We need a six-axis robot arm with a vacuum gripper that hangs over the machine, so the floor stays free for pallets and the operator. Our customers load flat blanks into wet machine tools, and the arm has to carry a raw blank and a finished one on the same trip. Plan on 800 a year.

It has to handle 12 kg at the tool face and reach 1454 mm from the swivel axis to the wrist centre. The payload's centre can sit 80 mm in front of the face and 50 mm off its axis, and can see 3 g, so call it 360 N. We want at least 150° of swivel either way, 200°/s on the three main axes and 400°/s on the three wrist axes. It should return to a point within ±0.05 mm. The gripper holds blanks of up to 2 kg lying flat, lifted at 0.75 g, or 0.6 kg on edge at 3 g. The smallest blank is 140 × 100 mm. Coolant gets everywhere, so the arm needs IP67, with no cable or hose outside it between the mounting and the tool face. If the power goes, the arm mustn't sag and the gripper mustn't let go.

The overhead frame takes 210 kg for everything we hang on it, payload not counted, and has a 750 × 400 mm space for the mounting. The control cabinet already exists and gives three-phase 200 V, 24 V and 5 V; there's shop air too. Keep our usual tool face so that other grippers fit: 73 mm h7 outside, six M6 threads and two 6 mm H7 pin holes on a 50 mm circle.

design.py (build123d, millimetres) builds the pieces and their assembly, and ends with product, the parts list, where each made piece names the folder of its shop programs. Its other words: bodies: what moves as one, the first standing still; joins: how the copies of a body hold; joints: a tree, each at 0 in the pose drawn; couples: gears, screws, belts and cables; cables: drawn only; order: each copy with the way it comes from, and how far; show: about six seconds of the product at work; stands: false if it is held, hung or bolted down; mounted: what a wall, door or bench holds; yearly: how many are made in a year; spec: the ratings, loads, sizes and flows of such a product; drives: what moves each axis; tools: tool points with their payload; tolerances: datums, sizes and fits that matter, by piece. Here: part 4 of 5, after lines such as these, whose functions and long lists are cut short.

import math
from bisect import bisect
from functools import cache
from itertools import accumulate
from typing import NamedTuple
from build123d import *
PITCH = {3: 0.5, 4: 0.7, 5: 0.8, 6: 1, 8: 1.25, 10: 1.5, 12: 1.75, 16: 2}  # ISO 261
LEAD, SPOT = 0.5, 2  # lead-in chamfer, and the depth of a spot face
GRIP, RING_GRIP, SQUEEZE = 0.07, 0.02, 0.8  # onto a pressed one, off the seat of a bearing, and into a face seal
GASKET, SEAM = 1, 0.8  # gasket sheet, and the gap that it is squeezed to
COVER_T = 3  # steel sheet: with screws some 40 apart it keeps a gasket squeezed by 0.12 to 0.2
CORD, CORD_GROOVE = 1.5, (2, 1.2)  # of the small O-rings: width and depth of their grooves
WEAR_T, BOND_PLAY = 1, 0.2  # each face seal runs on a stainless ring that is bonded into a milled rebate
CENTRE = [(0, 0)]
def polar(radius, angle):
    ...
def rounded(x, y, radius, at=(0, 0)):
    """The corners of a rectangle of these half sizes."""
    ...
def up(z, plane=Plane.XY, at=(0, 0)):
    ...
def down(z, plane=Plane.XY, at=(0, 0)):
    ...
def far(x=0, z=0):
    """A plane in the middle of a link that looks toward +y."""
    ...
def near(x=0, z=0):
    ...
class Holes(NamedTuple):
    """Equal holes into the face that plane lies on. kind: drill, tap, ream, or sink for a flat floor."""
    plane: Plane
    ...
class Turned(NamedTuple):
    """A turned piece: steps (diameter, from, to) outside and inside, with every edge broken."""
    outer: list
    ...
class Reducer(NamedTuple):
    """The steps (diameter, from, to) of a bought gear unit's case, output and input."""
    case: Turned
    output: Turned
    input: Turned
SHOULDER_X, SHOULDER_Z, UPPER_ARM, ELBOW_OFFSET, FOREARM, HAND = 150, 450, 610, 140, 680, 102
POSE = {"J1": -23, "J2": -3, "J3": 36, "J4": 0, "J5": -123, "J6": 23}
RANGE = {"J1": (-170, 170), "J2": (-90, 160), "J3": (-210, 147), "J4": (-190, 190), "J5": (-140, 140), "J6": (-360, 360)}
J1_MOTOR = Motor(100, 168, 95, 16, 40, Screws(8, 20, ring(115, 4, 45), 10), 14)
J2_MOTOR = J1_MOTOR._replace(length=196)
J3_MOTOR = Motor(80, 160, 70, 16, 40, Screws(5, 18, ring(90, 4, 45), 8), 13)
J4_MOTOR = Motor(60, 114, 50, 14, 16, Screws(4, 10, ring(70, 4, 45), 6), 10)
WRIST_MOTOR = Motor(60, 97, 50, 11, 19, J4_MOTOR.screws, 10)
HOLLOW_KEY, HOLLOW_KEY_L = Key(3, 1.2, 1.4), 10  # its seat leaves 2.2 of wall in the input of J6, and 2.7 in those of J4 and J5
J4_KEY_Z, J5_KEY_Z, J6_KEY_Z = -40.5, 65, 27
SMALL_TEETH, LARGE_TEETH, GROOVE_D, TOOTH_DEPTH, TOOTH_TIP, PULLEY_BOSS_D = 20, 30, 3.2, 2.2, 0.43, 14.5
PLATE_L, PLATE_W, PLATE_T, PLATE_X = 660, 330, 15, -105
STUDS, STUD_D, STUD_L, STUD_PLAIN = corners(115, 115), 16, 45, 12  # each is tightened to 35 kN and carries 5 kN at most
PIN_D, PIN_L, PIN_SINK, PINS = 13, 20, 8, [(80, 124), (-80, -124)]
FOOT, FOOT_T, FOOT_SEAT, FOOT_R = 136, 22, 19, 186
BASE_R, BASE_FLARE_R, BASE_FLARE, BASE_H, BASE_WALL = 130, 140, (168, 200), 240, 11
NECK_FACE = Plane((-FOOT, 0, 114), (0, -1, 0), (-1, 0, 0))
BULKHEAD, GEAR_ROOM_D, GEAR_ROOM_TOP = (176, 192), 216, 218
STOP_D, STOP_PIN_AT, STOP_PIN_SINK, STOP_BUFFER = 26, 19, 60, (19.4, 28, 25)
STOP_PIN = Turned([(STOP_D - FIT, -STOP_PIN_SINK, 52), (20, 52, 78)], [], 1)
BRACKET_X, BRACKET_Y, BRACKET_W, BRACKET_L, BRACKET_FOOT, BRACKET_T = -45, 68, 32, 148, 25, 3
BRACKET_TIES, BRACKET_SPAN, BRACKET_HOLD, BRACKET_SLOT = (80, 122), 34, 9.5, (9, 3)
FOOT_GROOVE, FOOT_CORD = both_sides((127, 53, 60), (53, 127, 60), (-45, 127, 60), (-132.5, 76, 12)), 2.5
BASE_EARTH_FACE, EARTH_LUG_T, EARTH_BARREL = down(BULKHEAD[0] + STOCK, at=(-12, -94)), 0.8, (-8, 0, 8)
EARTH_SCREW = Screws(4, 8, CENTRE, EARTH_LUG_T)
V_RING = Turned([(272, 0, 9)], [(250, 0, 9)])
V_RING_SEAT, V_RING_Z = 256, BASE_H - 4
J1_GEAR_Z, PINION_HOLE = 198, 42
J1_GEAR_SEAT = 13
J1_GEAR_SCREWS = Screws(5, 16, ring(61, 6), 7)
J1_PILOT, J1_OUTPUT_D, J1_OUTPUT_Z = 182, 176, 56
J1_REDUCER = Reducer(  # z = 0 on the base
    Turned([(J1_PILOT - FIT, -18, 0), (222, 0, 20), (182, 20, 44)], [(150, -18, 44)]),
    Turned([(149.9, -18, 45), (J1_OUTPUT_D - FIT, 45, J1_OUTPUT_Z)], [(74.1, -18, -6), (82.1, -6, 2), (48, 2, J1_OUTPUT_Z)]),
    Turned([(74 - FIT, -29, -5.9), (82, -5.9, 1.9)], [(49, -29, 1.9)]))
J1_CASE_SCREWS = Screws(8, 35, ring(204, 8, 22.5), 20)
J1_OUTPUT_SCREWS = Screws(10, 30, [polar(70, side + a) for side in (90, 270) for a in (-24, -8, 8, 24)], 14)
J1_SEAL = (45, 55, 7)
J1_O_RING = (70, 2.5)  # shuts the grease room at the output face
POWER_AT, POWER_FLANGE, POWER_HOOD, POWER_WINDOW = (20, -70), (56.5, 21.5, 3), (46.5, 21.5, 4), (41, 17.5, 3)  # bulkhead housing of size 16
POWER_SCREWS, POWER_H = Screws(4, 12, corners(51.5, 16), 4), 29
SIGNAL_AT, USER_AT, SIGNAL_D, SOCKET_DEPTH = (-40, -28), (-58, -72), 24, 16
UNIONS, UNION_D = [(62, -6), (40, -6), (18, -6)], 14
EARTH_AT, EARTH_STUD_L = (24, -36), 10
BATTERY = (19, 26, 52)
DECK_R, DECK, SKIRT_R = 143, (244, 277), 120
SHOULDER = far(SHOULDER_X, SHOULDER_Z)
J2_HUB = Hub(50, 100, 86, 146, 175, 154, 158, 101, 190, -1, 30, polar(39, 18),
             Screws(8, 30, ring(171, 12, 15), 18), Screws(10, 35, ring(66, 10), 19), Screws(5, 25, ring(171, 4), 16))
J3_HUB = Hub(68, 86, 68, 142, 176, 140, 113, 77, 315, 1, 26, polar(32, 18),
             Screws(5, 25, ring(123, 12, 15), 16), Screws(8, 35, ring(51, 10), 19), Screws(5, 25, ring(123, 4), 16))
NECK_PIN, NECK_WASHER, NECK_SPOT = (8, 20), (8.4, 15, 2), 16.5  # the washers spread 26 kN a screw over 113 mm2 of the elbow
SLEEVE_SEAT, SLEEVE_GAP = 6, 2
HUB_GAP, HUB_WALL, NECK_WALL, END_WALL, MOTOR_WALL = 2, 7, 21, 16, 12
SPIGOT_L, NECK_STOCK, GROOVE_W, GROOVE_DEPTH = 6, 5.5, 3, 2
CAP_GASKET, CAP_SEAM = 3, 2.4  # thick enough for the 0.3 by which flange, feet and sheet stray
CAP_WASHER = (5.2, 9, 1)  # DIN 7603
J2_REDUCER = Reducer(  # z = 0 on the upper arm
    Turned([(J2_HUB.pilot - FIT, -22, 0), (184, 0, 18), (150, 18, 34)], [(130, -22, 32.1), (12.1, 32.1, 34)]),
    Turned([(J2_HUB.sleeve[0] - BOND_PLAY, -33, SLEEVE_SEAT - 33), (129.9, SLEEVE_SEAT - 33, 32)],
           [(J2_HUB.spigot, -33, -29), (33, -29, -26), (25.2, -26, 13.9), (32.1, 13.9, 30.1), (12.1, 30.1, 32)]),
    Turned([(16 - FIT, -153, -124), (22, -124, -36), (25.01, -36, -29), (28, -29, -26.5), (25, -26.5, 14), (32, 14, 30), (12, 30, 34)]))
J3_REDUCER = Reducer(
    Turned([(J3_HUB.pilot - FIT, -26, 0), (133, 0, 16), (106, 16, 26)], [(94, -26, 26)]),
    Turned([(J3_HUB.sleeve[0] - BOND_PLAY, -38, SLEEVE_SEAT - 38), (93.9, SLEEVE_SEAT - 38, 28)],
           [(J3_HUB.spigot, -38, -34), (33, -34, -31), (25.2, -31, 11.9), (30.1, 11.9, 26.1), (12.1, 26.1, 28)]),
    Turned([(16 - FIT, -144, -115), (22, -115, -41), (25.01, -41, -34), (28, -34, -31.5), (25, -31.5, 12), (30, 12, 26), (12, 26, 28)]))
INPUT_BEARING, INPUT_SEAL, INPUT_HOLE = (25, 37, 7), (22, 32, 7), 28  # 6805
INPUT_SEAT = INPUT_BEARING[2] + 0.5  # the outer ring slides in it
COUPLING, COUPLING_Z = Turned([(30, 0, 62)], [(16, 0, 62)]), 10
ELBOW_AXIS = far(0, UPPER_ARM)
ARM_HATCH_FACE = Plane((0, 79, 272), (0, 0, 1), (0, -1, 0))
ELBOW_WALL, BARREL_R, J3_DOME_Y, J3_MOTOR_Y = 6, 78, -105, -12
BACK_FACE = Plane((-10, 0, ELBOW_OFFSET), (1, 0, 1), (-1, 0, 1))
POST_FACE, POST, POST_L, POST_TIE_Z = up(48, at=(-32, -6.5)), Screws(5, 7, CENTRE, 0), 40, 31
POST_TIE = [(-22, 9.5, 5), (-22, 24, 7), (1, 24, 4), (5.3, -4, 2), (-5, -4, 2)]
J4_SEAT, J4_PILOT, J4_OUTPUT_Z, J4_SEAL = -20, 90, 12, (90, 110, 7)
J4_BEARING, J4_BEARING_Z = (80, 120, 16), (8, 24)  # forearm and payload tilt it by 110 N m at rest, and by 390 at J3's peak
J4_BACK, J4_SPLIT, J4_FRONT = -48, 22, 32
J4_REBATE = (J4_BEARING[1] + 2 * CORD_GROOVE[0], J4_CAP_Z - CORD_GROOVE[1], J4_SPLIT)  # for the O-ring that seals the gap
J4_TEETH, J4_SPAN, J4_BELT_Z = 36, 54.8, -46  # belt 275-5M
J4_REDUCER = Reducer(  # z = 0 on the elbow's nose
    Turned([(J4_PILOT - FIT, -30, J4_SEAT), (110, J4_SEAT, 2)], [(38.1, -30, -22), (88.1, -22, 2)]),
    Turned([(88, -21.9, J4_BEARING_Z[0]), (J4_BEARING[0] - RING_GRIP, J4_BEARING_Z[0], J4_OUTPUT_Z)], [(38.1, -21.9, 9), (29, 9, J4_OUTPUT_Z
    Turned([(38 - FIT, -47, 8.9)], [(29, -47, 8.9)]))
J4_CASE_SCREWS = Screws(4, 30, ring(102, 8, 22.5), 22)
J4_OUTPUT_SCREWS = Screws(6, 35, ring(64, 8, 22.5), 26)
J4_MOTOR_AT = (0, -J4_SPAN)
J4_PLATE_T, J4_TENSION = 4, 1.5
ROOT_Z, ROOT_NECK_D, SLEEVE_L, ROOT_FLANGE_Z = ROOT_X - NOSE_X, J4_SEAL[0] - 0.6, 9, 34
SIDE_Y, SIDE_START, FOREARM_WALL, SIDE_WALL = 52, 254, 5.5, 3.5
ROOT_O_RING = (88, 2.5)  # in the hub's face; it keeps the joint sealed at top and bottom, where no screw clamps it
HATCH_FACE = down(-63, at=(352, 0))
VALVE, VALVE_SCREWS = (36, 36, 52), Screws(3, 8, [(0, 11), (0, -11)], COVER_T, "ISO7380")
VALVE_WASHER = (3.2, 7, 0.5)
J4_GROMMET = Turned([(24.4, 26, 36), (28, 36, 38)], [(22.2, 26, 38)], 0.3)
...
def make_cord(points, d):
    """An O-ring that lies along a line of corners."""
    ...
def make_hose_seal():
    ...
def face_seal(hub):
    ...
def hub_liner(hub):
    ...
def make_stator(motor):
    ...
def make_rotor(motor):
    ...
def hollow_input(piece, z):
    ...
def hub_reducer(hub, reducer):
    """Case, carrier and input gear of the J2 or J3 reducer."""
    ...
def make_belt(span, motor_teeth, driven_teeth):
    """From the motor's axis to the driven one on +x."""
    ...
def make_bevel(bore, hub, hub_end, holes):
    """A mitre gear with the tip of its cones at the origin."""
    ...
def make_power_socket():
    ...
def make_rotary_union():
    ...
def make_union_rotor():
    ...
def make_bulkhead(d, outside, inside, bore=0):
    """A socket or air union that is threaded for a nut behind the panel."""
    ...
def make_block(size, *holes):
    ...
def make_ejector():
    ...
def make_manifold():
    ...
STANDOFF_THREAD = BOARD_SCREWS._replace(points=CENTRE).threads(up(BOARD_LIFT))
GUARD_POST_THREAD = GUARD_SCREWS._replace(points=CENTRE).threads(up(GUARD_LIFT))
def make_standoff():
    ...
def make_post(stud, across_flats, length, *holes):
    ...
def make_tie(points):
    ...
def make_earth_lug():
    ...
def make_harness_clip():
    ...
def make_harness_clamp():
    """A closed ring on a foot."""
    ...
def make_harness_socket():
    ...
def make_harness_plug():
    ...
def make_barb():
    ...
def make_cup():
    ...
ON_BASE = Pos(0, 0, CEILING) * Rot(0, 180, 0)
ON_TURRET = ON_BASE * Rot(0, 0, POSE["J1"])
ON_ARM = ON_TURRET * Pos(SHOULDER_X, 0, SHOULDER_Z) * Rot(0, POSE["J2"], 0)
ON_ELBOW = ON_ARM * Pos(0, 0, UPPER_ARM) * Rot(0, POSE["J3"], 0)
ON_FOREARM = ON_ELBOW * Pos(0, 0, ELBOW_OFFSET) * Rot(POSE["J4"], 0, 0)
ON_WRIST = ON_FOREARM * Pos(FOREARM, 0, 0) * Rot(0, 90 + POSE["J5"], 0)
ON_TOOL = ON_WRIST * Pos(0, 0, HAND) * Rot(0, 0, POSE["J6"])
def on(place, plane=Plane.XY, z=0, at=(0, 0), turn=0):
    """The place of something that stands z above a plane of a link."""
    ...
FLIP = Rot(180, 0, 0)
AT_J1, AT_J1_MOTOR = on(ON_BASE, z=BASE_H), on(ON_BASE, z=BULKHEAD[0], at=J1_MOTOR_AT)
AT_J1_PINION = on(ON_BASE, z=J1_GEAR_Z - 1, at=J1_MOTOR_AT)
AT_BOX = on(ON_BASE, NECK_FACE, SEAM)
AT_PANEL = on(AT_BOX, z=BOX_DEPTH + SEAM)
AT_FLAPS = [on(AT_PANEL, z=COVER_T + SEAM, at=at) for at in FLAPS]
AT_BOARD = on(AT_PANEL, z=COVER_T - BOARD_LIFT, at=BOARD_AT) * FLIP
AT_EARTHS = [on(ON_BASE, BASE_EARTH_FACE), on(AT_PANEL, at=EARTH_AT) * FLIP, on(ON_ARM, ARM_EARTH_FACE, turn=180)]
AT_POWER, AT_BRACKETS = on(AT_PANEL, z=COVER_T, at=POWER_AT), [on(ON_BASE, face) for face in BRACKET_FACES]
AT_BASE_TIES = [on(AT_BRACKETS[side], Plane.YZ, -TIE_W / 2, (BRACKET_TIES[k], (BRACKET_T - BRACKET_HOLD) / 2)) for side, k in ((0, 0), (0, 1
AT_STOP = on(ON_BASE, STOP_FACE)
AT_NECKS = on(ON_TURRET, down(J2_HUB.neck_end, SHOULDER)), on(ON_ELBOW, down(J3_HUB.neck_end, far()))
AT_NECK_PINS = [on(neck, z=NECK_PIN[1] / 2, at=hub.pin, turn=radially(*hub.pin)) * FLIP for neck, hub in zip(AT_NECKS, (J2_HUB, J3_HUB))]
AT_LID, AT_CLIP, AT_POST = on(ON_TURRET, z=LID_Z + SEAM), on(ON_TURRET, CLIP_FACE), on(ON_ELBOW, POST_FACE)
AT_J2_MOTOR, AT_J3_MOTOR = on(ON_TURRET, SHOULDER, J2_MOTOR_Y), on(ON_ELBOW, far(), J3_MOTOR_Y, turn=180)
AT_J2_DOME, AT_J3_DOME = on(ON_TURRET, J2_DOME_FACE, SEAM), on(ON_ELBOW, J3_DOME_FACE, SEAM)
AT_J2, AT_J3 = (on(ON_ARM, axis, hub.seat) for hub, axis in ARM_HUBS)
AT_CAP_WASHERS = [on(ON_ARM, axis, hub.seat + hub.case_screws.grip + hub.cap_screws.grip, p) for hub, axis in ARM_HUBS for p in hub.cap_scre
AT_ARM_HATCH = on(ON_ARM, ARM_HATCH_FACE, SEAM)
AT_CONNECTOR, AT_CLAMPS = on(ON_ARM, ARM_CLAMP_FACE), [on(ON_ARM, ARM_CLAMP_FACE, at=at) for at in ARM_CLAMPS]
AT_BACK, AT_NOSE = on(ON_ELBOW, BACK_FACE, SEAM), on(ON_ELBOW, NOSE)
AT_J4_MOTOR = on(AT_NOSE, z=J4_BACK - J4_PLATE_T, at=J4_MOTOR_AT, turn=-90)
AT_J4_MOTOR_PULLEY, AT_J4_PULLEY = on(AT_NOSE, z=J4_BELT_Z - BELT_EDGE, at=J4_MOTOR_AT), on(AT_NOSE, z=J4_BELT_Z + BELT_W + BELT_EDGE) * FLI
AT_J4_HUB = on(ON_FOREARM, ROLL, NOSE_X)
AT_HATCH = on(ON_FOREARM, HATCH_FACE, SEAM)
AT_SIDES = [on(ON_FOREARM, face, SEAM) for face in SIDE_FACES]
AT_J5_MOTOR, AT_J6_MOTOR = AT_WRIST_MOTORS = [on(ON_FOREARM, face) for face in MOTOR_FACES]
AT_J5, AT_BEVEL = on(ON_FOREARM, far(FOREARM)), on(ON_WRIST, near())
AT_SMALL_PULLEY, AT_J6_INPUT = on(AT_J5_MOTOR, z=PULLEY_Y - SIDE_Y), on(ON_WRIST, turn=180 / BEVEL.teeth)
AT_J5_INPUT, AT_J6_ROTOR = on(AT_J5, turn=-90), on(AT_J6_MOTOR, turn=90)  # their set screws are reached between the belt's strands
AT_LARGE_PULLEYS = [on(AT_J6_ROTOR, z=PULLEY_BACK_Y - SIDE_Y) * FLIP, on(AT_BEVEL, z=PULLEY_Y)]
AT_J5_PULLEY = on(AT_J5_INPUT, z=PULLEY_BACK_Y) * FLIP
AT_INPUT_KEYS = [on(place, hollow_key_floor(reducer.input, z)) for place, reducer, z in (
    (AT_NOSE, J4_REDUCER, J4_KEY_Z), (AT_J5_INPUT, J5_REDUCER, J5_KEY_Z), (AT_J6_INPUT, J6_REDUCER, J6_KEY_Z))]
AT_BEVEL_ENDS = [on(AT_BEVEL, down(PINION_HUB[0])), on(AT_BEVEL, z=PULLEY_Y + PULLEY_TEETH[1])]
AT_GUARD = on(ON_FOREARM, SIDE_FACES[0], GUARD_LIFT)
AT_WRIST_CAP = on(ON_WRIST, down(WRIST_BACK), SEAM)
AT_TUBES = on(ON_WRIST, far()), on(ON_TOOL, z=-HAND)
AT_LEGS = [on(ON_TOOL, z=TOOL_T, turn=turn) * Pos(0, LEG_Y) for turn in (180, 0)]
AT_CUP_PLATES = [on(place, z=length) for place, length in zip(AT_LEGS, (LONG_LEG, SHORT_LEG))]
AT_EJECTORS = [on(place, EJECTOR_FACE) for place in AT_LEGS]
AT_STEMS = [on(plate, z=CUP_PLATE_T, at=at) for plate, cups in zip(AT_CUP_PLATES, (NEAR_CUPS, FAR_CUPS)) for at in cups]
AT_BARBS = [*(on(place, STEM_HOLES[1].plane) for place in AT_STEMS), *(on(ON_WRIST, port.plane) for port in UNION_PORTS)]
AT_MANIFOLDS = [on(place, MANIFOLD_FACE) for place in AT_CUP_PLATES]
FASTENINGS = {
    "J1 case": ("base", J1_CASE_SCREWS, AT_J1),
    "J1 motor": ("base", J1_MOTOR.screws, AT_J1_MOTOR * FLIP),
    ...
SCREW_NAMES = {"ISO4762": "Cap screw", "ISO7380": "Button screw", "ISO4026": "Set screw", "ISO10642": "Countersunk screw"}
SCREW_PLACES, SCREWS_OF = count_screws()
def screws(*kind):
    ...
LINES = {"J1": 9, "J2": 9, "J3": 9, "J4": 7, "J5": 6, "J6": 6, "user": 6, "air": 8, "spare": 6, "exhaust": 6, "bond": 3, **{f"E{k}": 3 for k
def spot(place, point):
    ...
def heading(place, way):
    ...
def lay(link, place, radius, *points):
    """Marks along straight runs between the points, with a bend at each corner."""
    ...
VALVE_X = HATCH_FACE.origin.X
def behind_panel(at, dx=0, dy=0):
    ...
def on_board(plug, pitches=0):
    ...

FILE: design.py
def union_lead(side):
    """Over or under the hoses, down the wall of the dry room, and into the union."""
    corner, z = Vector(side * 21, UNION_ROOM[1] - 1.5, UNION_LEAD_Z), side * 4.4
    return [(0, 24, z), (0, corner.Y, z), (corner.X, corner.Y, z), corner, (*polar(UNION_BODY_D / 2, radially(corner.X, corner.Y)), corner.Z)]


def tool_lines(d, to_union, rotor_z, port, side, valve_z, in_j5, in_tool):
    """From the valves, along the guard with a bow of slack and through J5 to the rotary union; and from its rotor to an ejector."""
    r, (x, z), end = 3.1 * d, in_j5, side * (LEG_Y - TOOL_T / 2 - EJECTOR[2])
    y = SIDE_Y + GUARD_LIFT + GUARD_T + HOSE_D / 2
    bow = [(GUARD_TIES[1] + 15, y, z), (FOREARM - 58, y, z - 14), (FOREARM - 20, y, z)]
    yield [*lay("forearm", ON_FOREARM, r, (VALVE_X + VALVE[0] / 2, 8, valve_z), (392, 8, valve_z), (392, y, z - 8), *bow, (FOREARM + x, y, z), (FOREARM + x, 58, z)),
           *lay("wrist", ON_WRIST, r, *to_union(side))]
    yield lay("tool", ON_TOOL, r, (*in_tool, UNION_ROTOR.outer[-1][2] + rotor_z - HAND), (*in_tool, port), (in_tool[0], end, port))


def vacuum_hoses():
    """From the ejectors to the manifolds: round the foot of the long leg, and through the short leg and its plate's middle slot."""
    y, z = SLOT_ENDS[0], LONG_LEG + CUP_PLATE_T + STEM_PORT_Z
    yield lay("tool", AT_LEGS[0], 19, (0, -16, EJECTOR_Z + EJECTOR[1] / 2), (0, -16, z), (0, y - MANIFOLD[1] / 2, z))
    yield lay("tool", AT_LEGS[1], 19, (0, -TOOL_T / 2, EJECTOR_Z), (0, y, EJECTOR_Z), (0, y, SHORT_LEG + CUP_PLATE_T))


def cup_hoses(plate, cups):
    """Three leave the manifold's front and one its side."""
    middle, z, barb = SLOT_ENDS[0], CUP_PLATE_T + STEM_PORT_Z, STEM_FLAT + BARB_L
    for port, (x, y) in zip((9, 0, -9), cups):
        jog = [(port, y - 70, z), (x, y - 24, z)] * (port != x)
        yield lay("tool", plate, 13, (port, middle + MANIFOLD[1] / 2, z), *jog, (x, y - barb, z))
    x, y = cups[3]
    yield lay("tool", plate, 13, (-MANIFOLD[0] / 2, middle, z), (x, middle, z), (x, y - barb, z))


def earth_leads(d):
    """From the power socket's earth pole to the base's screw and to the panel's stud."""
    base, panel = (spot(ON_BASE.inverse() * place, EARTH_BARREL) for place in AT_EARTHS[:2])
    start, y, z = behind_panel(POWER_AT, 36, 8), 0.3 + d / 2 - BRACKET_Y, 67.6
    yield lay("base", ON_BASE, 3.2 * d, start, (-170, *start[1:]), (-124, y, z), (base.X, y, z), (base.X, base.Y, z), base)
    yield board_lead(d, behind_panel(POWER_AT, -36, 8), panel, -165)


def battery_lead(d, depth, pin):
    start, end = spot(ON_BASE.inverse() * AT_FLAPS[0], (-BATTERY[0] / 2, 0, -depth)), on_board("battery", pin)
    return lay("base", ON_BASE, 3.2 * d, start, start + Y * 8, (start.X, end.Y, end.Z), end)


def board_lead(d, start, end, x):
    return lay("base", ON_BASE, 3.2 * d, start, (x, *tuple(start)[1:]), (x, end.Y, end.Z), end)


def cable(d, through, finish="black rubber"):
    return {"d": d, "finish": finish, "through": through}


MOTORS = {"J1": ("base", J1_MOTOR, AT_J1_MOTOR), "J2": ("turret", J2_MOTOR, AT_J2_MOTOR), "J3": ("elbow", J3_MOTOR, AT_J3_MOTOR),
          "J4": ("elbow", J4_MOTOR, AT_J4_MOTOR), "J5": ("forearm", WRIST_MOTOR, AT_J5_MOTOR), "J6": ("forearm", WRIST_MOTOR, AT_J6_MOTOR)}
LINKS = {"base": ON_BASE, "turret": ON_TURRET, "elbow": ON_ELBOW, "forearm": ON_FOREARM}
EJECTOR_PORT = TOOL_T + EJECTOR_Z

# ---------------------------------------------------------------- assembly

if __name__ == "__main__":
    j2_case, j2_carrier, j2_input = hub_reducer(J2_HUB, J2_REDUCER)
    j3_case, j3_carrier, j3_input = hub_reducer(J3_HUB, J3_REDUCER)
    panel_front = on(AT_PANEL, z=COVER_T)
    assembly = Compound(children=[
        on(ON_BASE, z=-PLATE_T) * make_ceiling_plate(),  # Ceiling plate-1
        *[on(ON_BASE, at=p) * make_stud() for p in STUDS],  # Stud
        on(ON_BASE, z=-PIN_SINK, at=PINS[0]) * make_locating_pin(PIN_D, PIN_L, PIN_SINK),  # Base pin-1
        on(ON_BASE, z=-PIN_SINK, at=PINS[1], turn=radially(*PINS[1])) * make_diamond_pin(PIN_D, PIN_L, PIN_SINK),  # Base diamond pin-1
        *[on(ON_BASE, z=FOOT_SEAT, at=p) * make_ring(17, 30, 3) for p in STUDS],  # Stud washer
        *[on(ON_BASE, z=FOOT_SEAT + 3, at=p) * make_nut(STUD_D, 24, 14.8) for p in STUDS],  # Stud nut
        ON_BASE * make_base(),  # Base-1
        on(ON_BASE, z=GROOVE_DEPTH - FOOT_CORD / 2) * make_cord(FOOT_GROOVE, FOOT_CORD),  # Foot seal-1
        AT_STOP * make_stop_block(),  # Stop block-1
        on(AT_STOP, STOP_MOUTH) * make_stop_pin(),  # Stop pin-1
        on(AT_STOP, STOP_MOUTH, STOP_PIN.outer[1][1]) * make_ring(*STOP_BUFFER, 1),  # Stop buffer-1
        *[place * make_harness_bracket() for place in AT_BRACKETS],  # Harness bracket
        *[place * make_tie(rounded(BRACKET_SPAN / 2, (BRACKET_T + BRACKET_HOLD) / 2, 0.5)) for place in AT_BASE_TIES],  # Base tie
        AT_J1_MOTOR * make_stator(J1_MOTOR),  # J1 motor-1
        AT_J1_MOTOR * make_rotor(J1_MOTOR),  # J1 motor shaft-1
        AT_J1_PINION * make_j1_pinion(),  # J1 pinion-1
        on(ON_BASE, z=J1_GEAR_Z) * make_j1_gear(),  # J1 gear-1
        AT_J1 * turned_piece(J1_REDUCER.case, J1_CASE_SCREWS.passages()),  # J1 reducer case-1
        on(ON_TURRET, z=BASE_H) * turned_piece(J1_REDUCER.output, J1_OUTPUT_SCREWS.threads(up(J1_OUTPUT_Z))),  # J1 reducer output-1
        AT_J1 * turned_piece(J1_REDUCER.input, J1_GEAR_SCREWS.threads(down(J1_GEAR_Z + J1_GEAR_SEAT - BASE_H))),  # J1 reducer input-1
        on(ON_BASE, z=BULKHEAD[1] - J1_SEAL[2]) * make_ring(*J1_SEAL),  # J1 shaft seal-1
        on(ON_BASE, z=V_RING_Z) * turned_piece(V_RING),  # J1 face seal-1
        on(ON_TURRET, TUBE_FACE) * make_j1_tube(),  # J1 tube-1
        on(ON_BASE, NECK_FACE) * make_box_gasket(),  # Box gasket-1
        AT_BOX * make_connector_box(),  # Connector box-1
        on(AT_PANEL, z=-SEAM) * make_panel_gasket(),  # Panel gasket-1
        AT_PANEL * make_panel(),  # Panel-1
        *[on(place, z=-SEAM) * make_panel_cover_gasket() for place in AT_FLAPS],  # Panel cover gasket
        *[place * make_panel_cover() for place in AT_FLAPS],  # Panel cover
        AT_FLAPS[0] * FLIP * make_block(BATTERY),  # Backup battery-1
        AT_POWER * make_power_socket(),  # Power socket-1
        *[on(AT_POWER, down(-COVER_T), at=p) * make_nut(POWER_SCREWS.size, 7, 3.2) for p in POWER_SCREWS.points],  # Power socket nut
        *[on(panel_front, at=p) * make_bulkhead(SIGNAL_D, 18, SOCKET_DEPTH) for p in (SIGNAL_AT, USER_AT)],  # Signal socket
        *[on(AT_PANEL, z=-4, at=p) * make_nut(SIGNAL_D, 29, 4) for p in (SIGNAL_AT, USER_AT)],  # Signal socket nut
        on(panel_front, at=UNIONS[0]) * make_bulkhead(UNION_D, 14, SOCKET_DEPTH, LINES["air"]),  # Air union 8-1
        *[on(panel_front, at=p) * make_bulkhead(UNION_D, 14, SOCKET_DEPTH, LINES["exhaust"]) for p in UNIONS[1:]],  # Air union 6
        *[on(AT_PANEL, z=-4, at=p, turn=30) * make_nut(UNION_D, 17, 4) for p in UNIONS],  # Union nut
        *[on(panel_front, at=p) * FLIP * make_standoff() for p in STANDOFFS],  # Standoff
        on(panel_front, at=EARTH_AT) * FLIP * turned_piece(Turned([(EARTH_SCREW.size, 0, EARTH_STUD_L)], [], 0.1)),  # Earth stud-1
        *[place * make_earth_lug() for place in AT_EARTHS],  # Earth lug
        on(AT_EARTHS[1], z=EARTH_LUG_T) * make_nut(EARTH_SCREW.size, 7, 3.2),  # Earth nut-1
        AT_BOARD * make_encoder_board(),  # Encoder board-1

        ON_TURRET * make_turret(),  # Turret-1
        on(ON_TURRET, z=DECK[0]) * make_j1_wear_ring(),  # J1 wear ring-1
        on(ON_TURRET, J1_OUTPUT_FACE, GROOVE_DEPTH - J1_O_RING[1] / 2) * make_o_ring(*J1_O_RING),  # J1 O-ring-1
        AT_CLIP * make_harness_clip(),  # Harness clip-1
        on(AT_LID, z=-SEAM) * make_lid_gasket(),  # Lid gasket-1
        AT_LID * make_turret_lid(),  # Turret lid-1
        AT_J2_MOTOR * make_stator(J2_MOTOR),  # J2 motor-1
        AT_J2_MOTOR * make_rotor(J2_MOTOR),  # J2 motor shaft-1
        on(AT_J2_DOME, z=-SEAM) * make_j2_dome_gasket(),  # J2 dome gasket-1
        AT_J2_DOME * make_j2_dome(),  # J2 dome-1
        *[on(motor, z=COUPLING_Z) * make_coupling() for motor in (AT_J2_MOTOR, AT_J3_MOTOR)],  # Coupling
        *[neck * bearing_rings(*INPUT_BEARING)[0] for neck in AT_NECKS],  # Input bearing inner
        *[neck * bearing_rings(*INPUT_BEARING)[1] for neck in AT_NECKS],  # Input bearing outer
        *[on(neck, z=INPUT_SEAT + LEAD) * make_ring(*INPUT_SEAL) for neck in AT_NECKS],  # Input seal
        *[place * make_diamond_pin(*NECK_PIN, NECK_PIN[1] / 2) for place in AT_NECK_PINS],  # Neck pin
        *[on(AT_NECKS[1], z=J3_HUB.neck_screws.grip, at=p) * make_ring(*NECK_WASHER, 0.1) for p in J3_HUB.neck_screws.points],  # Neck washer
        on(ON_TURRET, SHOULDER, J2_HUB.face - WEAR_T) * make_j2_wear_ring(),  # J2 wear ring-1
        on(ON_ELBOW, far(), J3_HUB.face - WEAR_T) * make_j3_wear_ring(),  # J3 wear ring-1
        on(ON_TURRET, SHOULDER, J2_HUB.face + SLEEVE_GAP) * make_j2_neck_sleeve(),  # J2 neck sleeve-1
        on(ON_ELBOW, far(), J3_HUB.face + SLEEVE_GAP) * make_j3_neck_sleeve(),  # J3 neck sleeve-1
        AT_J2 * j2_case,  # J2 reducer case-1
        on(ON_TURRET, SHOULDER, J2_HUB.seat) * j2_carrier,  # J2 reducer output-1
        on(ON_TURRET, SHOULDER, J2_HUB.seat) * j2_input,  # J2 reducer input-1

        ON_ARM * make_upper_arm(),  # Upper arm-1
        on(ON_ARM, far(), J2_HUB.face - SQUEEZE) * face_seal(J2_HUB),  # J2 face seal-1
        on(ON_ARM, ELBOW_AXIS, J3_HUB.face - SQUEEZE) * face_seal(J3_HUB),  # J3 face seal-1
        on(ON_ARM, far(), J2_HUB.face + HUB_GAP + LEAD) * hub_liner(J2_HUB),  # J2 hub liner-1
        on(ON_ARM, ELBOW_AXIS, J3_HUB.face + HUB_GAP + LEAD) * hub_liner(J3_HUB),  # J3 hub liner-1
        AT_J2 * make_j2_cap_gasket(),  # J2 cap gasket-1
        on(AT_J2, z=CAP_SEAM) * make_j2_cap(),  # J2 cap-1
        AT_J3 * make_j3_cap_gasket(),  # J3 cap gasket-1
        on(AT_J3, z=CAP_SEAM) * make_j3_cap(),  # J3 cap-1
        *[place * make_ring(*CAP_WASHER, 0.1) for place in AT_CAP_WASHERS],  # Sealing ring
        on(ON_ARM, ARM_HATCH_FACE) * make_arm_hatch_gasket(),  # Arm hatch gasket-1
        AT_ARM_HATCH * make_arm_hatch(),  # Arm hatch-1
        *[place * make_harness_clamp() for place in AT_CLAMPS],  # Harness clamp
        AT_CONNECTOR * make_harness_socket(),  # Harness socket-1
        AT_CONNECTOR * make_harness_plug(),  # Harness plug-1
        AT_J3 * j3_case,  # J3 reducer case-1
        on(ON_ELBOW, far(), J3_HUB.seat) * j3_carrier,  # J3 reducer output-1
        on(AT_J3_MOTOR, z=J3_HUB.seat - J3_MOTOR_Y) * j3_input,  # J3 reducer input-1

        ON_ELBOW * make_elbow_housing(),  # Elbow housing-1
        AT_POST * make_post(POST, 8, POST_L),  # Harness post-1
        on(AT_POST, z=POST_TIE_Z) * make_tie(POST_TIE),  # Harness tie-1
        AT_J3_MOTOR * make_stator(J3_MOTOR),  # J3 motor-1
        AT_J3_MOTOR * make_rotor(J3_MOTOR),  # J3 motor shaft-1
        on(ON_ELBOW, J3_DOME_FACE) * make_j3_dome_gasket(),  # J3 dome gasket-1
        AT_J3_DOME * make_j3_dome(),  # J3 dome-1
        on(ON_ELBOW, BACK_FACE) * make_elbow_gasket(),  # Elbow gasket-1
        AT_BACK * make_elbow_cover(),  # Elbow cover-1
        AT_NOSE * make_j4_housing(),  # J4 housing-1
        on(AT_NOSE, z=J4_BACK - J4_PLATE_T) * make_j4_motor_plate(),  # J4 motor plate-1
        AT_J4_MOTOR * make_stator(J4_MOTOR),  # J4 motor-1
        on(AT_J4_MOTOR, turn=90) * make_rotor(J4_MOTOR),  # J4 motor shaft-1
        AT_J4_MOTOR_PULLEY * make_j4_motor_pulley(),  # J4 motor pulley-1
        AT_J4_PULLEY * make_j4_pulley(),  # J4 pulley-1
        on(AT_NOSE, z=J4_BELT_Z, at=J4_MOTOR_AT, turn=90) * make_belt(J4_SPAN, LARGE_TEETH, J4_TEETH),  # J4 belt-1
        on(AT_NOSE, z=J4_BEARING_Z[0]) * bearing_rings(*J4_BEARING)[0],  # J4 bearing inner-1
        on(AT_NOSE, z=J4_BEARING_Z[0]) * bearing_rings(*J4_BEARING)[1],  # J4 bearing outer-1
        AT_NOSE * make_j4_bearing_cap(),  # J4 bearing cap-1
        on(AT_NOSE, z=J4_REBATE[1] + CORD / 2) * make_o_ring(J4_BEARING[1]),  # J4 O-ring-1
        AT_NOSE * turned_piece(J4_REDUCER.case, J4_CASE_SCREWS.passages(up(J4_SEAT))),  # J4 reducer case-1
        AT_NOSE * turned_piece(J4_REDUCER.output, J4_OUTPUT_SCREWS.threads(up(J4_OUTPUT_Z))),  # J4 reducer output-1

        AT_NOSE * hollow_input(J4_REDUCER.input, J4_KEY_Z),  # J4 reducer input-1
        on(AT_NOSE, z=J4_FRONT - J4_SEAL[2]) * make_ring(*J4_SEAL),  # J4 shaft seal-1

        ON_FOREARM * make_forearm(),  # Forearm-1
        AT_J4_HUB * make_j4_hub(),  # J4 hub-1
        on(AT_J4_HUB, z=ROOT_Z - GROOVE_DEPTH + ROOT_O_RING[1] / 2) * make_o_ring(*ROOT_O_RING),  # Forearm O-ring-1
        on(AT_J4_HUB, z=J4_OUTPUT_Z) * make_j4_tube(),  # J4 tube-1
        on(AT_J4_HUB, z=J4_OUTPUT_Z) * turned_piece(J4_GROMMET),  # Harness grommet-1
        on(AT_J4_HUB, z=ROOT_FLANGE_Z - SLEEVE_L - LEAD) * make_ring(ROOT_NECK_D - 0.1, J4_SEAL[0], SLEEVE_L, 0.1),  # Seal sleeve-1
        on(ON_FOREARM, HATCH_FACE) * make_forearm_hatch_gasket(),  # Forearm hatch gasket-1
        AT_HATCH * make_forearm_hatch(),  # Forearm hatch-1
        AT_HATCH * FLIP * make_block(VALVE, VALVE_SCREWS.threads(down(0))),  # Valve block-1
        *[on(AT_HATCH, z=COVER_T, at=p) * make_ring(*VALVE_WASHER, 0.05) for p in VALVE_SCREWS.points],  # Sealing washer
        *[on(AT_GUARD, z=-GUARD_LIFT, at=p) * make_post(GUARD_POSTS, 5.5, GUARD_LIFT, GUARD_POST_THREAD) for p in GUARD_POSTS.points],  # Guard post
        AT_GUARD * make_hose_guard(),  # Hose guard-1
        *[on(AT_GUARD, Plane.YZ, x) * make_tie(GUARD_TIE) for x in GUARD_TIES],  # Hose tie
        *[on(place, z=-SEAM) * make_side_gasket() for place in AT_SIDES],  # Side gasket
        AT_SIDES[0] * make_j5_belt_cover(),  # J5 belt cover-1
        AT_SIDES[1] * make_j6_belt_cover(),  # J6 belt cover-1
        *[place * make_wrist_motor_plate() for place in AT_WRIST_MOTORS],  # Wrist motor plate
        *[place * make_stator(WRIST_MOTOR) for place in AT_WRIST_MOTORS],  # Wrist motor
        *[place * make_rotor(WRIST_MOTOR) for place in (AT_J5_MOTOR, AT_J6_ROTOR)],  # Wrist motor shaft
        AT_SMALL_PULLEY * make_small_pulley(),  # Small pulley-1
        *[place * make_large_pulley() for place in AT_LARGE_PULLEYS],  # Large pulley
        AT_J5_PULLEY * make_j5_pulley(),  # J5 pulley-1
        on(AT_J5_MOTOR, z=BELT_Y - SIDE_Y) * make_belt(J5_SPAN, SMALL_TEETH, LARGE_TEETH),  # J5 belt-1
        on(AT_J6_MOTOR, z=BELT_Y - SIDE_Y) * make_belt(J6_SPAN, LARGE_TEETH, LARGE_TEETH),  # J6 belt-1
        AT_J5 * turned_piece(J5_REDUCER.case, J5_CASE_SCREWS.passages(up(SIDE_Y))),  # J5 reducer case-1
        on(ON_WRIST, far()) * turned_piece(J5_REDUCER.output, J5_OUTPUT_SCREWS.threads(down(J5_OUTPUT_Y))),  # J5 reducer output-1
        AT_J5_INPUT * hollow_input(J5_REDUCER.input, J5_KEY_Z),  # J5 reducer input-1
        AT_TUBES[0] * make_j5_tube(),  # J5 tube-1
        *[on(place, z=(z0 + z1) / 2) * make_o_ring(d) for place, (d, z0, z1) in zip(AT_TUBES, (J5_TUBE_GROOVE, J6_TUBE_GROOVE))],  # Tube O-ring
        on(ON_FOREARM, near(FOREARM)) * make_fork_bush(),  # Fork bush-1
        on(ON_FOREARM, near(FOREARM), FORK_SEAL_Z) * make_ring(*FORK_SEAL),  # Fork shaft seal-1
        on(ON_FOREARM, near(FOREARM), FORK_BEARING_Z[0]) * bearing_rings(*FORK_BEARING)[0],  # Fork bearing inner-1
        on(ON_FOREARM, near(FOREARM), FORK_BEARING_Z[0]) * bearing_rings(*FORK_BEARING)[1],  # Fork bearing outer-1

        ON_WRIST * make_wrist_housing(),  # Wrist housing-1
        on(AT_WRIST_CAP, z=-SEAM) * make_wrist_gasket(),  # Wrist gasket-1
        AT_WRIST_CAP * make_wrist_cap(),  # Wrist cap-1
        AT_BEVEL * make_bevel_cartridge(),  # Bevel cartridge-1
        AT_BEVEL * make_bevel_shaft(),  # Bevel shaft-1
        *[on(AT_BEVEL, z=z) * bearing_rings(*BEVEL_BEARING)[0] for z in BEVEL_BEARINGS_Z],  # Bevel bearing inner
        *[on(AT_BEVEL, z=z) * bearing_rings(*BEVEL_BEARING)[1] for z in BEVEL_BEARINGS_Z],  # Bevel bearing outer
        on(AT_BEVEL, z=BEVEL_BEARINGS_Z[0] + BEVEL_BEARING[2]) * make_ring(*BEVEL_SPACER, 0.1),  # Bevel spacer-1
        on(AT_BEVEL, z=CARTRIDGE_Z) * make_ring(*BEVEL_SEAL),  # Bevel shaft seal-1
        *[on(AT_BEVEL, KEYSEAT_FLOOR, at=(z, 0)) * make_key(BEVEL_KEY, BEVEL_KEY_L) for z in BEVEL_KEYS_Z],  # Bevel key
        *[place * make_ring(*END_WASHER) for place in AT_BEVEL_ENDS],  # End washer
        AT_BEVEL * make_bevel(WRIST_MOTOR.shaft, 11, PINION_HUB[1], Holes(down(0), CENTRE, END_WASHER[1] + 2, PINION_HUB[0], "sink")),  # Bevel pinion-1
        AT_J6_INPUT * make_bevel(J6_INPUT_D, BEVEL_GEAR_SET.hub, J6_SHOULDER, BEVEL_GEAR_SET.thread),  # Bevel gear-1
        ON_WRIST * make_union_housing(),  # Union housing-1
        on(ON_WRIST, z=UNION_GROOVE_Z) * make_cord(union_box(CORD / 2 - CORD_GROOVE[1]), CORD),  # Union O-ring-1
        on(ON_WRIST, z=UNION_ROOF[1] - UNION_SEAL[2]) * make_ring(*UNION_SEAL),  # J6 shaft seal-1
        ON_WRIST * make_rotary_union(),  # Rotary union-1
        on(ON_TOOL, z=-HAND) * make_union_rotor(),  # Rotary union rotor-1
        ON_WRIST * turned_piece(J6_REDUCER.case, J6_CASE_SCREWS.passages(up(WRIST_NOSE))),  # J6 reducer case-1
        on(ON_TOOL, z=-HAND) * turned_piece(J6_REDUCER.output, FLANGE_SCREWS.threads(up(J6_OUTPUT_Z))),  # J6 reducer output-1
        AT_J6_INPUT * hollow_input(J6_REDUCER.input, J6_KEY_Z),  # J6 reducer input-1
        *[place * make_key(HOLLOW_KEY, HOLLOW_KEY_L) for place in AT_INPUT_KEYS],  # Input key
        ON_TOOL * make_tool_flange(),  # Tool flange-1
        AT_TUBES[1] * make_j6_tube(),  # J6 tube-1

        ON_TOOL * make_tool_plate(),  # Tool plate-1
        *[on(ON_TOOL, z=-TOOL_PIN_SINK, at=p) * make_pin(TOOL_PIN_D, TOOL_PIN_L) for p in TOOL_PINS],  # Tool pin
        ON_TOOL * make_hose_seal(),  # Hose seal-1
        AT_LEGS[0] * make_long_leg(),  # Long leg-1
        AT_LEGS[1] * make_short_leg(),  # Short leg-1
        *[place * make_cup_plate() for place in AT_CUP_PLATES],  # Cup plate
        *[place * make_ejector() for place in AT_EJECTORS],  # Ejector
        *[place * make_manifold() for place in AT_MANIFOLDS],  # Vacuum manifold
        *[place * make_cup_stem() for place in AT_STEMS],  # Cup stem
        *[on(place, z=-CUP_PLATE_T - 1.6) * make_ring(6.4, 12, 1.6) for place in AT_STEMS],  # Stem washer
        *[on(place, z=-CUP_PLATE_T - 6.8) * make_nut(STEM_D, 10, 5.2) for place in AT_STEMS],  # Stem nut
        *[place * make_barb() for place in AT_BARBS],  # Hose barb
        *[place * make_cup() for place in AT_STEMS],  # Suction cup

        *screws("ISO4026", 4, 6),  # Set screw M4x6
        *screws("ISO4026", 5, 6),  # Set screw M5x6
        *screws("ISO4026", 6, 6),  # Set screw M6x6
        *screws("ISO4026", 8, 10),  # Set screw M8x10
        *screws("ISO4026", 10, 8),  # Set screw M10x8
        *screws("ISO4762", 3, 5),  # Cap screw M3x5
        *screws("ISO4762", 3, 10),  # Cap screw M3x10
        *screws("ISO4762", 3, 12),  # Cap screw M3x12
        *screws("ISO4762", 3, 16),  # Cap screw M3x16
        *screws("ISO4762", 3, 20),  # Cap screw M3x20
        *screws("ISO4762", 4, 8),  # Cap screw M4x8
        *screws("ISO4762", 4, 10),  # Cap screw M4x10
        *screws("ISO4762", 4, 12),  # Cap screw M4x12
        *screws("ISO4762", 4, 16),  # Cap screw M4x16
        *screws("ISO4762", 4, 30),  # Cap screw M4x30
        *screws("ISO4762", 5, 10),  # Cap screw M5x10
        *screws("ISO4762", 5, 14),  # Cap screw M5x14
        *screws("ISO4762", 5, 16),  # Cap screw M5x16
        *screws("ISO4762", 5, 18),  # Cap screw M5x18
        *screws("ISO4762", 5, 20),  # Cap screw M5x20
        *screws("ISO4762", 5, 25),  # Cap screw M5x25
        *screws("ISO4762", 5, 35),  # Cap screw M5x35
        *screws("ISO4762", 6, 10),  # Cap screw M6x10
        *screws("ISO4762", 6, 20),  # Cap screw M6x20
        *screws("ISO4762", 6, 35),  # Cap screw M6x35
        *screws("ISO4762", 8, 20),  # Cap screw M8x20
        *screws("ISO4762", 8, 30),  # Cap screw M8x30
        *screws("ISO4762", 8, 35),  # Cap screw M8x35
        *screws("ISO4762", 10, 25),  # Cap screw M10x25
        *screws("ISO4762", 10, 30),  # Cap screw M10x30
        *screws("ISO4762", 10, 35),  # Cap screw M10x35
        *screws("ISO7380", 3, 8),  # Button screw M3x8
        *screws("ISO7380", 3, 10),  # Button screw M3x10
        *screws("ISO7380", 3, 12),  # Button screw M3x12
        *screws("ISO7380", 4, 12),  # Button screw M4x12
        *screws("ISO10642", 4, 10),  # Countersunk screw M4x10
    ])

# ---------------------------------------------------------------- product

WHITE, DARK, TOOL_GREEN, STEEL = "#f1f0de paint", "#77776c paint", "#cfe2d0 paint", "steel"
# The foundry delivers elbow, forearm and wrist in temper T6: solution treated, quenched and aged.
CAST_ALUMINIUM, BAR_ALUMINIUM = "aluminium A356", "aluminium 6061-T6"
MADE = {name: {"folder": name.lower().replace(" ", "_"), "material": material, "finish": finish} for material, finish, *names in (
    ("mild steel S235", "white paint", "Ceiling plate"),
    ("cast iron", WHITE, "Base"),
    ("ductile iron", WHITE, "Turret"),
    ("ductile iron", DARK, "Upper arm"),
    (CAST_ALUMINIUM, WHITE, "Elbow housing", "Forearm", "Connector box", "J2 dome", "J3 dome", "J2 cap", "J3 cap", "Elbow cover", "J5 belt cover",
     "J6 belt cover", "Wrist cap"),
    (CAST_ALUMINIUM, "#a08468 paint", "Wrist housing"),
    ("mild steel S235", WHITE, "Panel", "Panel cover", "Turret lid", "Forearm hatch"),
    ("mild steel S235", DARK, "Arm hatch"),
    ("mild steel S235", "zinc steel", "J4 motor plate", "Wrist motor plate", "Hose guard", "Harness bracket"),
    ("steel C45", "zinc steel", "Stop block"),
    ("alloy steel 42CrMo4", STEEL, "J1 pinion", "J1 gear", "Bevel shaft"),
    ("steel C45", STEEL, "J1 tube", "Coupling"),
    ("steel C45", "blackened steel", "Tool flange"),
    (BAR_ALUMINIUM, WHITE, "J4 housing"),
    ("steel C45", WHITE, "J4 bearing cap"),
    (BAR_ALUMINIUM, "aluminium", "Bevel cartridge", "Small pulley", "Large pulley", "J5 pulley", "J4 motor pulley", "J4 pulley", "J4 hub", "Fork bush",
     "Union housing"),
    (BAR_ALUMINIUM, TOOL_GREEN, "Tool plate", "Long leg", "Short leg", "Cup plate"),
    ("acetal (POM)", "white plastic", "J4 tube"),
    (BAR_ALUMINIUM, "aluminium", "J5 tube"),
    ("steel C45", STEEL, "J6 tube"),
    ("brass C360", "nickel", "Cup stem"),
    ("rubber NBR", "black rubber", "Box gasket", "Panel gasket", "Panel cover gasket", "Lid gasket", "J2 dome gasket", "J3 dome gasket", "J2 cap gasket",
     "J3 cap gasket", "Arm hatch gasket", "Elbow gasket", "Forearm hatch gasket", "Side gasket", "Wrist gasket"),
    ("FR4", "green plastic", "Encoder board"),
    ("structural steel S355", "zinc steel", "Stop pin"),
    ("stainless steel 304", "stainless steel", "J1 wear ring", "J2 wear ring", "J3 wear ring", "J2 neck sleeve", "J3 neck sleeve")) for name in names}


def thread(male, d, pitch, start, end):
    return {"male": male, "d": d, "pitch": pitch, "from": list(start), "to": list(end)}


def tapped(holes):
    ends = [[holes.plane.from_local_coords((*p, z)) for z in (0, -holes.depth)] for p in holes.points]
    return [thread(False, holes.d, PITCH[holes.d], *pair) for pair in ends]


def stud_thread(stud):
    return thread(True, stud.size, PITCH[stud.size], (0, 0, 0), (0, 0, -stud.length))


MADE["Cup stem"]["threads"] = [thread(True, STEM_D, PITCH[STEM_D], *((0, 0, z) for z in STEM_THREAD))]


def bought(name, grams, material=STEEL, finish=STEEL, threads=()):
    return {"bought": name, "grams": grams, "material": material, "finish": finish, **({"threads": threads} if threads else {})}


def seal(name, grams):
    return bought(name, grams, "rubber FKM", "black rubber")


def servo(name, rating, grams):
    title = f"AC servo motor 200 V {rating} with shaft seal, 24 V brake and absolute encoder"
    return {name: bought(title, 0.96 * grams, finish="black paint"), f"{name} shaft": bought(title, 0.04 * grams)}


def gear_unit(axis, title, grams, **holes):
    return {f"{axis} reducer {part}": bought(title, share, threads=tapped(holes[part]) if part in holes else ())
            for part, share in zip(Reducer._fields, grams)}


def bulkhead(title, d, grams):
    return bought(title, grams, "brass", "nickel", [thread(True, d, 1, (0, 0, 0), (0, 0, -12))])


def bulkhead_nut(d, height, grams):
    return bought(f"panel nut M{d}x1", grams, "brass", "nickel", [thread(False, d, 1, (0, 0, 0), (0, 0, height))])


def copies(name, count):
    return [f"{name}-{k + 1}" for k in range(count)]


def ones(*names):
    return [name if name.rpartition("-")[2].isdigit() else f"{name}-1" for name in names]


RATIO = {"J1": 32.5, "J2": -121, "J3": 108, "J4": -50, "J5": -50, "J6": -50}  # turns of a reducer's input to one of its joint
BOUGHT = {
    **{f"{SCREW_NAMES[standard]} M{size}x{length}": {"bought": f"{standard} M{size}x{length}"} for standard, size, length in SCREW_PLACES},
    "Stud": bought("drawn-arc welding stud ISO 13918 PD M16 x 45", 72, threads=[thread(True, STUD_D, PITCH[STUD_D], (0, 0, STUD_PLAIN), (0, 0, STUD_L))]),
    "Stop buffer": bought("urethane buffer sleeve 28 x 25 for a 20 mm pin", 9, "TPU", "black rubber"),
    "Neck pin": bought("hardened diamond locating pin 8 x 20, shank p6, head f7", 7),
    "Neck washer": bought("hardened washer 8.4 x 15 x 2, captive on its screw", 2),
    "Bevel key": bought("parallel key DIN 6885 A 4 x 4 x 8", 1), "End washer": bought("shaft end washer 4.3 x 15 x 2", 2.5),
    "Input key": bought("parallel key DIN 6885 A 3 x 3 x 10", 0.7), "Bevel spacer": bought("ground spacer ring 12 x 15 x 6", 3),
    **{f"{axis} hub liner": bought("self-adhesive polyamide glide tape 48 x 0.5", 13, "PA6", "white plastic") for axis in ("J2", "J3")},
    "Stud washer": {"bought": "ISO7089 M16"}, "Stud nut": {"bought": "ISO4032 M16"},
    "Base pin": bought("hardened round locating pin 13 x 20, shank p6, head f7", 21),
    "Base diamond pin": bought("hardened diamond locating pin 13 x 20, shank p6, head f7", 18), "Tool pin": {"bought": "ISO2338 6x12"},
    "Stem washer": {"bought": "ISO7089 M6", "finish": "blackened steel"}, "Stem nut": {"bought": "ISO4032 M6", "finish": "blackened steel"},
    "Standoff": bought("blind self-clinching standoff M3 x 8", 0.7, threads=tapped(STANDOFF_THREAD)),
    "Earth stud": {"bought": "STUD M4x10"}, "Earth nut": {"bought": "ISO4032 M4"},
    "Earth lug": bought("toothed ring terminal M4, angled, for 2.5 mm2", 1.5, "brass", "nickel"),
    "Sealing washer": {"bought": "NYLON M3"}, "Sealing ring": bought("copper sealing washer DIN 7603, 5 x 9 x 1", 0.4, "copper", "copper"),
    **servo("J1 motor", "1.5 kW 4.8 N m 6000 rpm", 5600), **servo("J2 motor", "2 kW 6.4 N m 6000 rpm", 6600),
    **servo("J3 motor", "1 kW 3.2 N m 6000 rpm", 3600), **servo("J4 motor", "400 W 1.27 N m 6500 rpm", 1500),
    **servo("Wrist motor", "200 W 0.64 N m 6500 rpm", 1100),
    **gear_unit("J1", "hollow cycloidal reducer size 50, 32.5:1, 490 N m", (6200, 7800, 600),
                output=J1_OUTPUT_SCREWS.threads(up(J1_OUTPUT_Z)), input=J1_GEAR_SCREWS.threads(down(J1_GEAR_Z + J1_GEAR_SEAT - BASE_H))),
    **gear_unit("J2", "cycloidal reducer size 60, 121:1, 600 N m", (3200, 5400, 350),
                case=J2_HUB.cap_screws.threads(up(J2_HUB.case_screws.grip)), output=J2_HUB.neck_screws.threads(down(J2_HUB.neck_end - J2_HUB.seat))),
    **gear_unit("J3", "cycloidal reducer size 25, 108:1, 245 N m", (1400, 2400, 300),
                case=J3_HUB.cap_screws.threads(up(J3_HUB.case_screws.grip)), output=J3_HUB.neck_screws.threads(down(J3_HUB.neck_end - J3_HUB.seat))),
    **gear_unit("J4", "hollow strain wave reducer size 25, 50:1, 51 N m, with sealed input bearings and no output bearing", (650, 450, 250),
                output=J4_OUTPUT_SCREWS.threads(up(J4_OUTPUT_Z))),
    **gear_unit("J5", "sealed high-torque hollow strain wave reducer size 20, 50:1, 33 N m, 90 x 51", (390, 450, 110),
                output=J5_OUTPUT_SCREWS.threads(down(J5_OUTPUT_Y))),
    **gear_unit("J6", "sealed hollow strain wave reducer size 17, 50:1, 21 N m", (330, 330, 130), output=FLANGE_SCREWS.threads(up(J6_OUTPUT_Z))),
    **{f"Input bearing {part}": {"bought": "BEARING 6805"} for part in ("inner", "outer")},
    **{f"Bevel bearing {part}": {"bought": "BEARING 6901"} for part in ("inner", "outer")},
    **{f"Fork bearing {part}": bought("sealed ball bearing 6808, 40 x 52 x 7", 17) for part in ("inner", "outer")},
    **{f"J4 bearing {part}": bought("crossed roller bearing 80 x 120 x 16, clearance C1, C 30 kN, C0 42 kN", grams)
       for part, grams in (("inner", 250), ("outer", 450))},
    **{name: bought("flanged rotary union 25 x 68 for two air lines, M5 ports in and 4 mm barbs out, with six slip rings of 24 V 1 A on flying leads",
                    grams, threads=[t for port in ports for t in tapped(port)])
       for name, grams, ports in (("Rotary union", 70, UNION_PORTS), ("Rotary union rotor", 30, ()))},
    "Bevel pinion": bought("hardened and ground spiral mitre gear m1.5, 30 teeth, keyed bore 11", 85),
    "Bevel gear": bought("hardened and ground spiral mitre gear m1.5, 30 teeth, keyed bore 26", 85, threads=tapped(BEVEL_GEAR_SET.thread)),
    "J4 belt": bought("toothed belt HTD 275-5M-9", 10, "rubber CR", "black rubber"),
    "J5 belt": bought("toothed belt HTD 460-5M-9", 17, "rubber CR", "black rubber"),
    "J6 belt": bought("toothed belt HTD 640-5M-9", 24, "rubber CR", "black rubber"),
    "Fork shaft seal": seal("shaft seal 42 x 52 x 4", 6), "Bevel shaft seal": seal("shaft seal 15 x 24 x 5", 3), "J6 shaft seal": seal("shaft seal 16 x 22 x 4", 2),
    "J1 O-ring": seal("O-ring 70 x 2.5", 2), "J4 O-ring": seal("O-ring 120 x 1.5", 1.2), "Forearm O-ring": seal("O-ring 88 x 2.5", 2.5),
    "Union O-ring": seal("O-ring 62 x 1.5", 0.7), "Tube O-ring": seal("O-ring 15 x 1.5", 0.2),
    "J1 shaft seal": seal("shaft seal 45 x 55 x 7", 10), "Input seal": seal("shaft seal 22 x 32 x 7", 4), "J4 shaft seal": seal("shaft seal 90 x 110 x 7", 35),
    "Seal sleeve": bought("stainless wear sleeve for a 90 mm shaft seal", 7),
    "J1 face seal": seal("V-ring seal 250", 110), "J2 face seal": seal("axial face seal ring 158 x 3", 11), "J3 face seal": seal("axial face seal ring 144 x 3", 10),
    "Foot seal": bought("spliced ring of 2.5 mm O-ring cord", 5, "rubber NBR", "black rubber"),
    "Hose seal": bought("four-hole gland insert for a 23 mm bore", 4, "rubber NBR", "black rubber"),
    "Power socket": bought("sealed keyed heavy-duty connector size 16B with gasket, 500 V, 8 poles of 40 A, 20 of 16 A and earth", 330, "aluminium", "grey paint"),
    "Power socket nut": {"bought": "ISO4032 M4"},
    "Signal socket": bulkhead("sealed keyed signal socket M24, 26 poles, 48 V 3 A", SIGNAL_D, 60), "Signal socket nut": bulkhead_nut(SIGNAL_D, 4, 9),
    "Air union 8": bulkhead("sealed bulkhead push-in union for 8 mm tube", UNION_D, 25),
    "Air union 6": bulkhead("sealed bulkhead push-in union for 6 mm tube", UNION_D, 25),
    "Union nut": bulkhead_nut(UNION_D, 4, 3),
    "Backup battery": bought("lithium battery pack 3.6 V 3.6 Ah, not rechargeable, with fuse, keyed socket and adhesive pad", 30, "ABS", "blue plastic"),
    "Harness clamp": bought("cable cradle with tie for 32 mm bundles", 8, "PA6", "black plastic"),
    **{name: bought("keyed latching hybrid connector, 250 V, 4 poles of 16 A, 12 of 7 A, 56 for brakes and signals, and 3 barbed air contacts",
                    grams, "PBT-GF30", "black plastic") for name, grams in (("Harness socket", 40), ("Harness plug", 35))},
    "Harness clip": bought("cushioned P-clip DIN 3016 for 36 mm bundles", 12),
    "Harness post": bought("hexagon spacer M5 x 40 with stud", 17, threads=[stud_thread(POST)]),
    "Guard post": bought("hexagon spacer M3 x 20 with stud", 3.5, threads=[stud_thread(GUARD_POSTS), *tapped(GUARD_POST_THREAD)]),
    **{name: bought("cable tie 4.8 mm", 0.7, "PA6", "black plastic") for name in ("Harness tie", "Hose tie", "Base tie")},
    "Harness grommet": bought("split cable grommet for a 24 mm bore", 2, "rubber NBR", "black rubber"),
    "Valve block": bought("block of two latching 3/2 solenoid valves 24 V 1 W with terminals for 24 wires", 150, "aluminium", "aluminium",
                          tapped(VALVE_SCREWS.threads(down(0)))),
    "Ejector": bought("vacuum ejector 0.7 mm, 85 kPa, with push-in ports, filter, release pulse and 24 V vacuum switch", 45, "aluminium", "aluminium"),
    "Vacuum manifold": bought("push-in manifold with a 6 mm inlet on top or behind, and four 4 mm outlets", 28, "aluminium", "aluminium"),
    "Hose barb": bought("barb fitting M5 for 4 mm hose", 2, "brass", "nickel", [thread(True, 5, PITCH[5], (0, 0, 0), (0, 0, -3.5))]),
    "Suction cup": bought("flat suction cup 30 mm", 3, "rubber NBR", "black rubber"),
}

NECK_WASHERS = copies("Neck washer", len(J3_HUB.neck_screws.points))
UNION_BARBS = copies("Hose barb", len(AT_BARBS))[len(AT_STEMS):]
BODIES = {
    "base": ones("Ceiling plate", "Base"),
    "turret": ones("Turret", "J1 reducer output", "J1 tube", "Lid gasket", "Turret lid", "J2 motor", "J2 dome gasket", "J2 dome",
                   "Input bearing outer-1", "Input seal-1", "J2 reducer output", "Harness clip", "J2 neck sleeve", "Neck pin-1",
                   "J1 wear ring", "J1 O-ring", "J2 wear ring"),
    "upper arm": ones("Upper arm", "J2 reducer case", "J3 reducer case", "J2 face seal", "J3 face seal", "J2 cap gasket", "J2 cap", "J3 cap gasket",
                      "J3 cap", "Arm hatch gasket", "Arm hatch", *copies("Harness clamp", 2), *copies("Sealing ring", 8), "J2 hub liner", "J3 hub liner",
                      "Earth lug-3", "Harness socket", "Harness plug"),
    "elbow": ones("Elbow housing", "J3 reducer output", "Input bearing outer-2", "Input seal-2", "J3 motor", "J3 dome gasket", "J3 dome", "Elbow gasket",
                  "Elbow cover", "J4 housing", "J4 motor plate", "J4 motor", "J4 reducer case", "J4 shaft seal", "Harness post", "Harness tie",
                  "J4 belt", "J4 bearing outer", "J4 bearing cap", "J3 neck sleeve", "Neck pin-2", *NECK_WASHERS,
                  "J3 wear ring", "J4 O-ring"),
    "forearm": ones("Forearm", "J4 reducer output", "J4 tube", "Forearm hatch gasket", "Forearm hatch", "Valve block", "J5 belt", "J6 belt", "J5 reducer case",
                    "Fork bearing outer", "J5 belt cover", "J6 belt cover", "Harness grommet", "Seal sleeve", "Hose guard",
                    "J4 hub", "Forearm O-ring", "J4 bearing inner", "Fork bush", "Fork shaft seal",
                    *(c for name in ("Side gasket", "Wrist motor plate", "Wrist motor", "Sealing washer", "Guard post", "Hose tie") for c in copies(name, 2))),
    "wrist": ones("Wrist housing", "J5 reducer output", "J5 tube", "Fork bearing inner", "Wrist gasket", "Wrist cap", "Bevel cartridge",
                  "J6 reducer case", *copies("Bevel bearing outer", 2), "Bevel shaft seal", "Union housing", "Rotary union", "Tube O-ring-1",
                  "Union O-ring", "J6 shaft seal", *UNION_BARBS),
    "tool": ones("Tool flange", "J6 reducer output", "J6 tube", "Tool plate", "Hose seal", "Long leg", "Short leg", "Rotary union rotor", "Tube O-ring-2",
                 *(c for name in ("Tool pin", "Cup plate", "Ejector", "Vacuum manifold") for c in copies(name, 2)),
                 *(c for name in ("Cup stem", "Stem washer", "Stem nut", "Hose barb", "Suction cup") for c in copies(name, 8))),
    "J1 input": ones("J1 reducer input", "J1 gear"),
    "J1 rotor": ones("J1 motor shaft", "J1 pinion"),
    "J2 rotor": ones("J2 motor shaft", "Coupling-1", "J2 reducer input", "Input bearing inner-1"),
    "J3 rotor": ones("J3 motor shaft", "Coupling-2", "J3 reducer input", "Input bearing inner-2"),
    "J4 input": ones("J4 reducer input", "J4 pulley", "Input key-1"),
    "J4 rotor": ones("J4 motor shaft", "J4 motor pulley"),
    "J5 input": ones("J5 reducer input", "J5 pulley", "Input key-2"),
    "J5 rotor": ones("Wrist motor shaft-1", "Small pulley-1"),
    "J6 input": ones("J6 reducer input", "Bevel gear", "Input key-3"),
    "bevel shaft": ones("Bevel shaft", "Bevel pinion", "Large pulley-2", "Bevel spacer",
                        *(c for name in ("Bevel bearing inner", "Bevel key", "End washer") for c in copies(name, 2))),
    "J6 rotor": ones("Wrist motor shaft-2", "Large pulley"),
}
for fastening, (carrier, *_) in FASTENINGS.items():
    BODIES[carrier] += SCREWS_OF[fastening]


def hinge(name, carrier, moves, place, axis=Z):
    joint = {"name": name, "type": "hinge", "on": carrier, "moves": moves, "at": list(place.position), "axis": list(heading(place, axis))}
    return {**joint, "range": [end - POSE[name] for end in RANGE[name]]} if name in RANGE else joint


def reduction(axis, follows, turning="output"):
    return {"follows": follows, "drive": axis, "ratio": RATIO[axis], "unit": True,
            "between": ones(f"{axis} reducer input", f"{axis} reducer {turning}")}


def put(place, way, travel, *names):
    return {"put": [n if n[0] == "@" else ones(n)[0] for n in names], "from": list(heading(place, way)), "travel": travel}


def steer(place, moves, *names):
    return {"put": list(names), "path": [list(spot(place, move) - place.position) for move in moves]}


def fasten(*whats):
    """One step for each face of these fastenings."""
    steps = []
    for what in whats:
        _, pattern, *faces = FASTENINGS[what]
        count = len(pattern.points)
        steps += [put(face, Z, pattern.length + 2, *SCREWS_OF[what][k * count:(k + 1) * count]) for k, face in enumerate(faces)]
    return steps


def group(name, first, *steps):
    return {"group": name, "steps": [{"put": ones(*first)}, *steps]}


def close(place, under, over, travel=40):
    return [put(place, Z, travel, under), put(place, Z, travel, over)]


def unit(axis):
    return [f"{axis} reducer {part}" for part in Reducer._fields]


def rings(name, k=1):
    return f"{name} inner-{k}", f"{name} outer-{k}"


def neck_parts(axis, k, place):
    return put(place, Y, 110, f"Input seal-{k}", f"{axis} wear ring", f"Neck pin-{k}")


def hub_drive(axis, k, place):
    """The carrier's screws and the motor from the near side, and the covers of both sides."""
    return [*fasten(f"{axis} carrier"),
            group(f"{axis} drive", [f"{axis} motor", f"{axis} motor shaft"], put(place, Y, 50, f"Coupling-{k}"), *fasten(f"{axis} coupling")),
            put(place, -Y, 220, f"@{axis} drive"), *fasten(f"{axis} motor"),
            put(place, Y, 50, f"{axis} cap gasket"), put(place, Y, 50, f"{axis} cap"), put(place, Y, 20, *copies("Sealing ring", 4 * k)[-4:]),
            put(place, -Y, 200, f"{axis} dome gasket"), put(place, -Y, 200, f"{axis} dome"), *fasten(f"{axis} cap", f"{axis} dome", f"{axis} grease")]


def wrist_drive(axis, k, place, *more):
    return [group(f"{axis} drive", [f"Wrist motor-{k}", f"Wrist motor shaft-{k}"], put(place, Z, 30, f"Wrist motor plate-{k}"), *fasten(f"{axis} motor"), *more),
            put(place, Z, 120, f"@{axis} drive")]
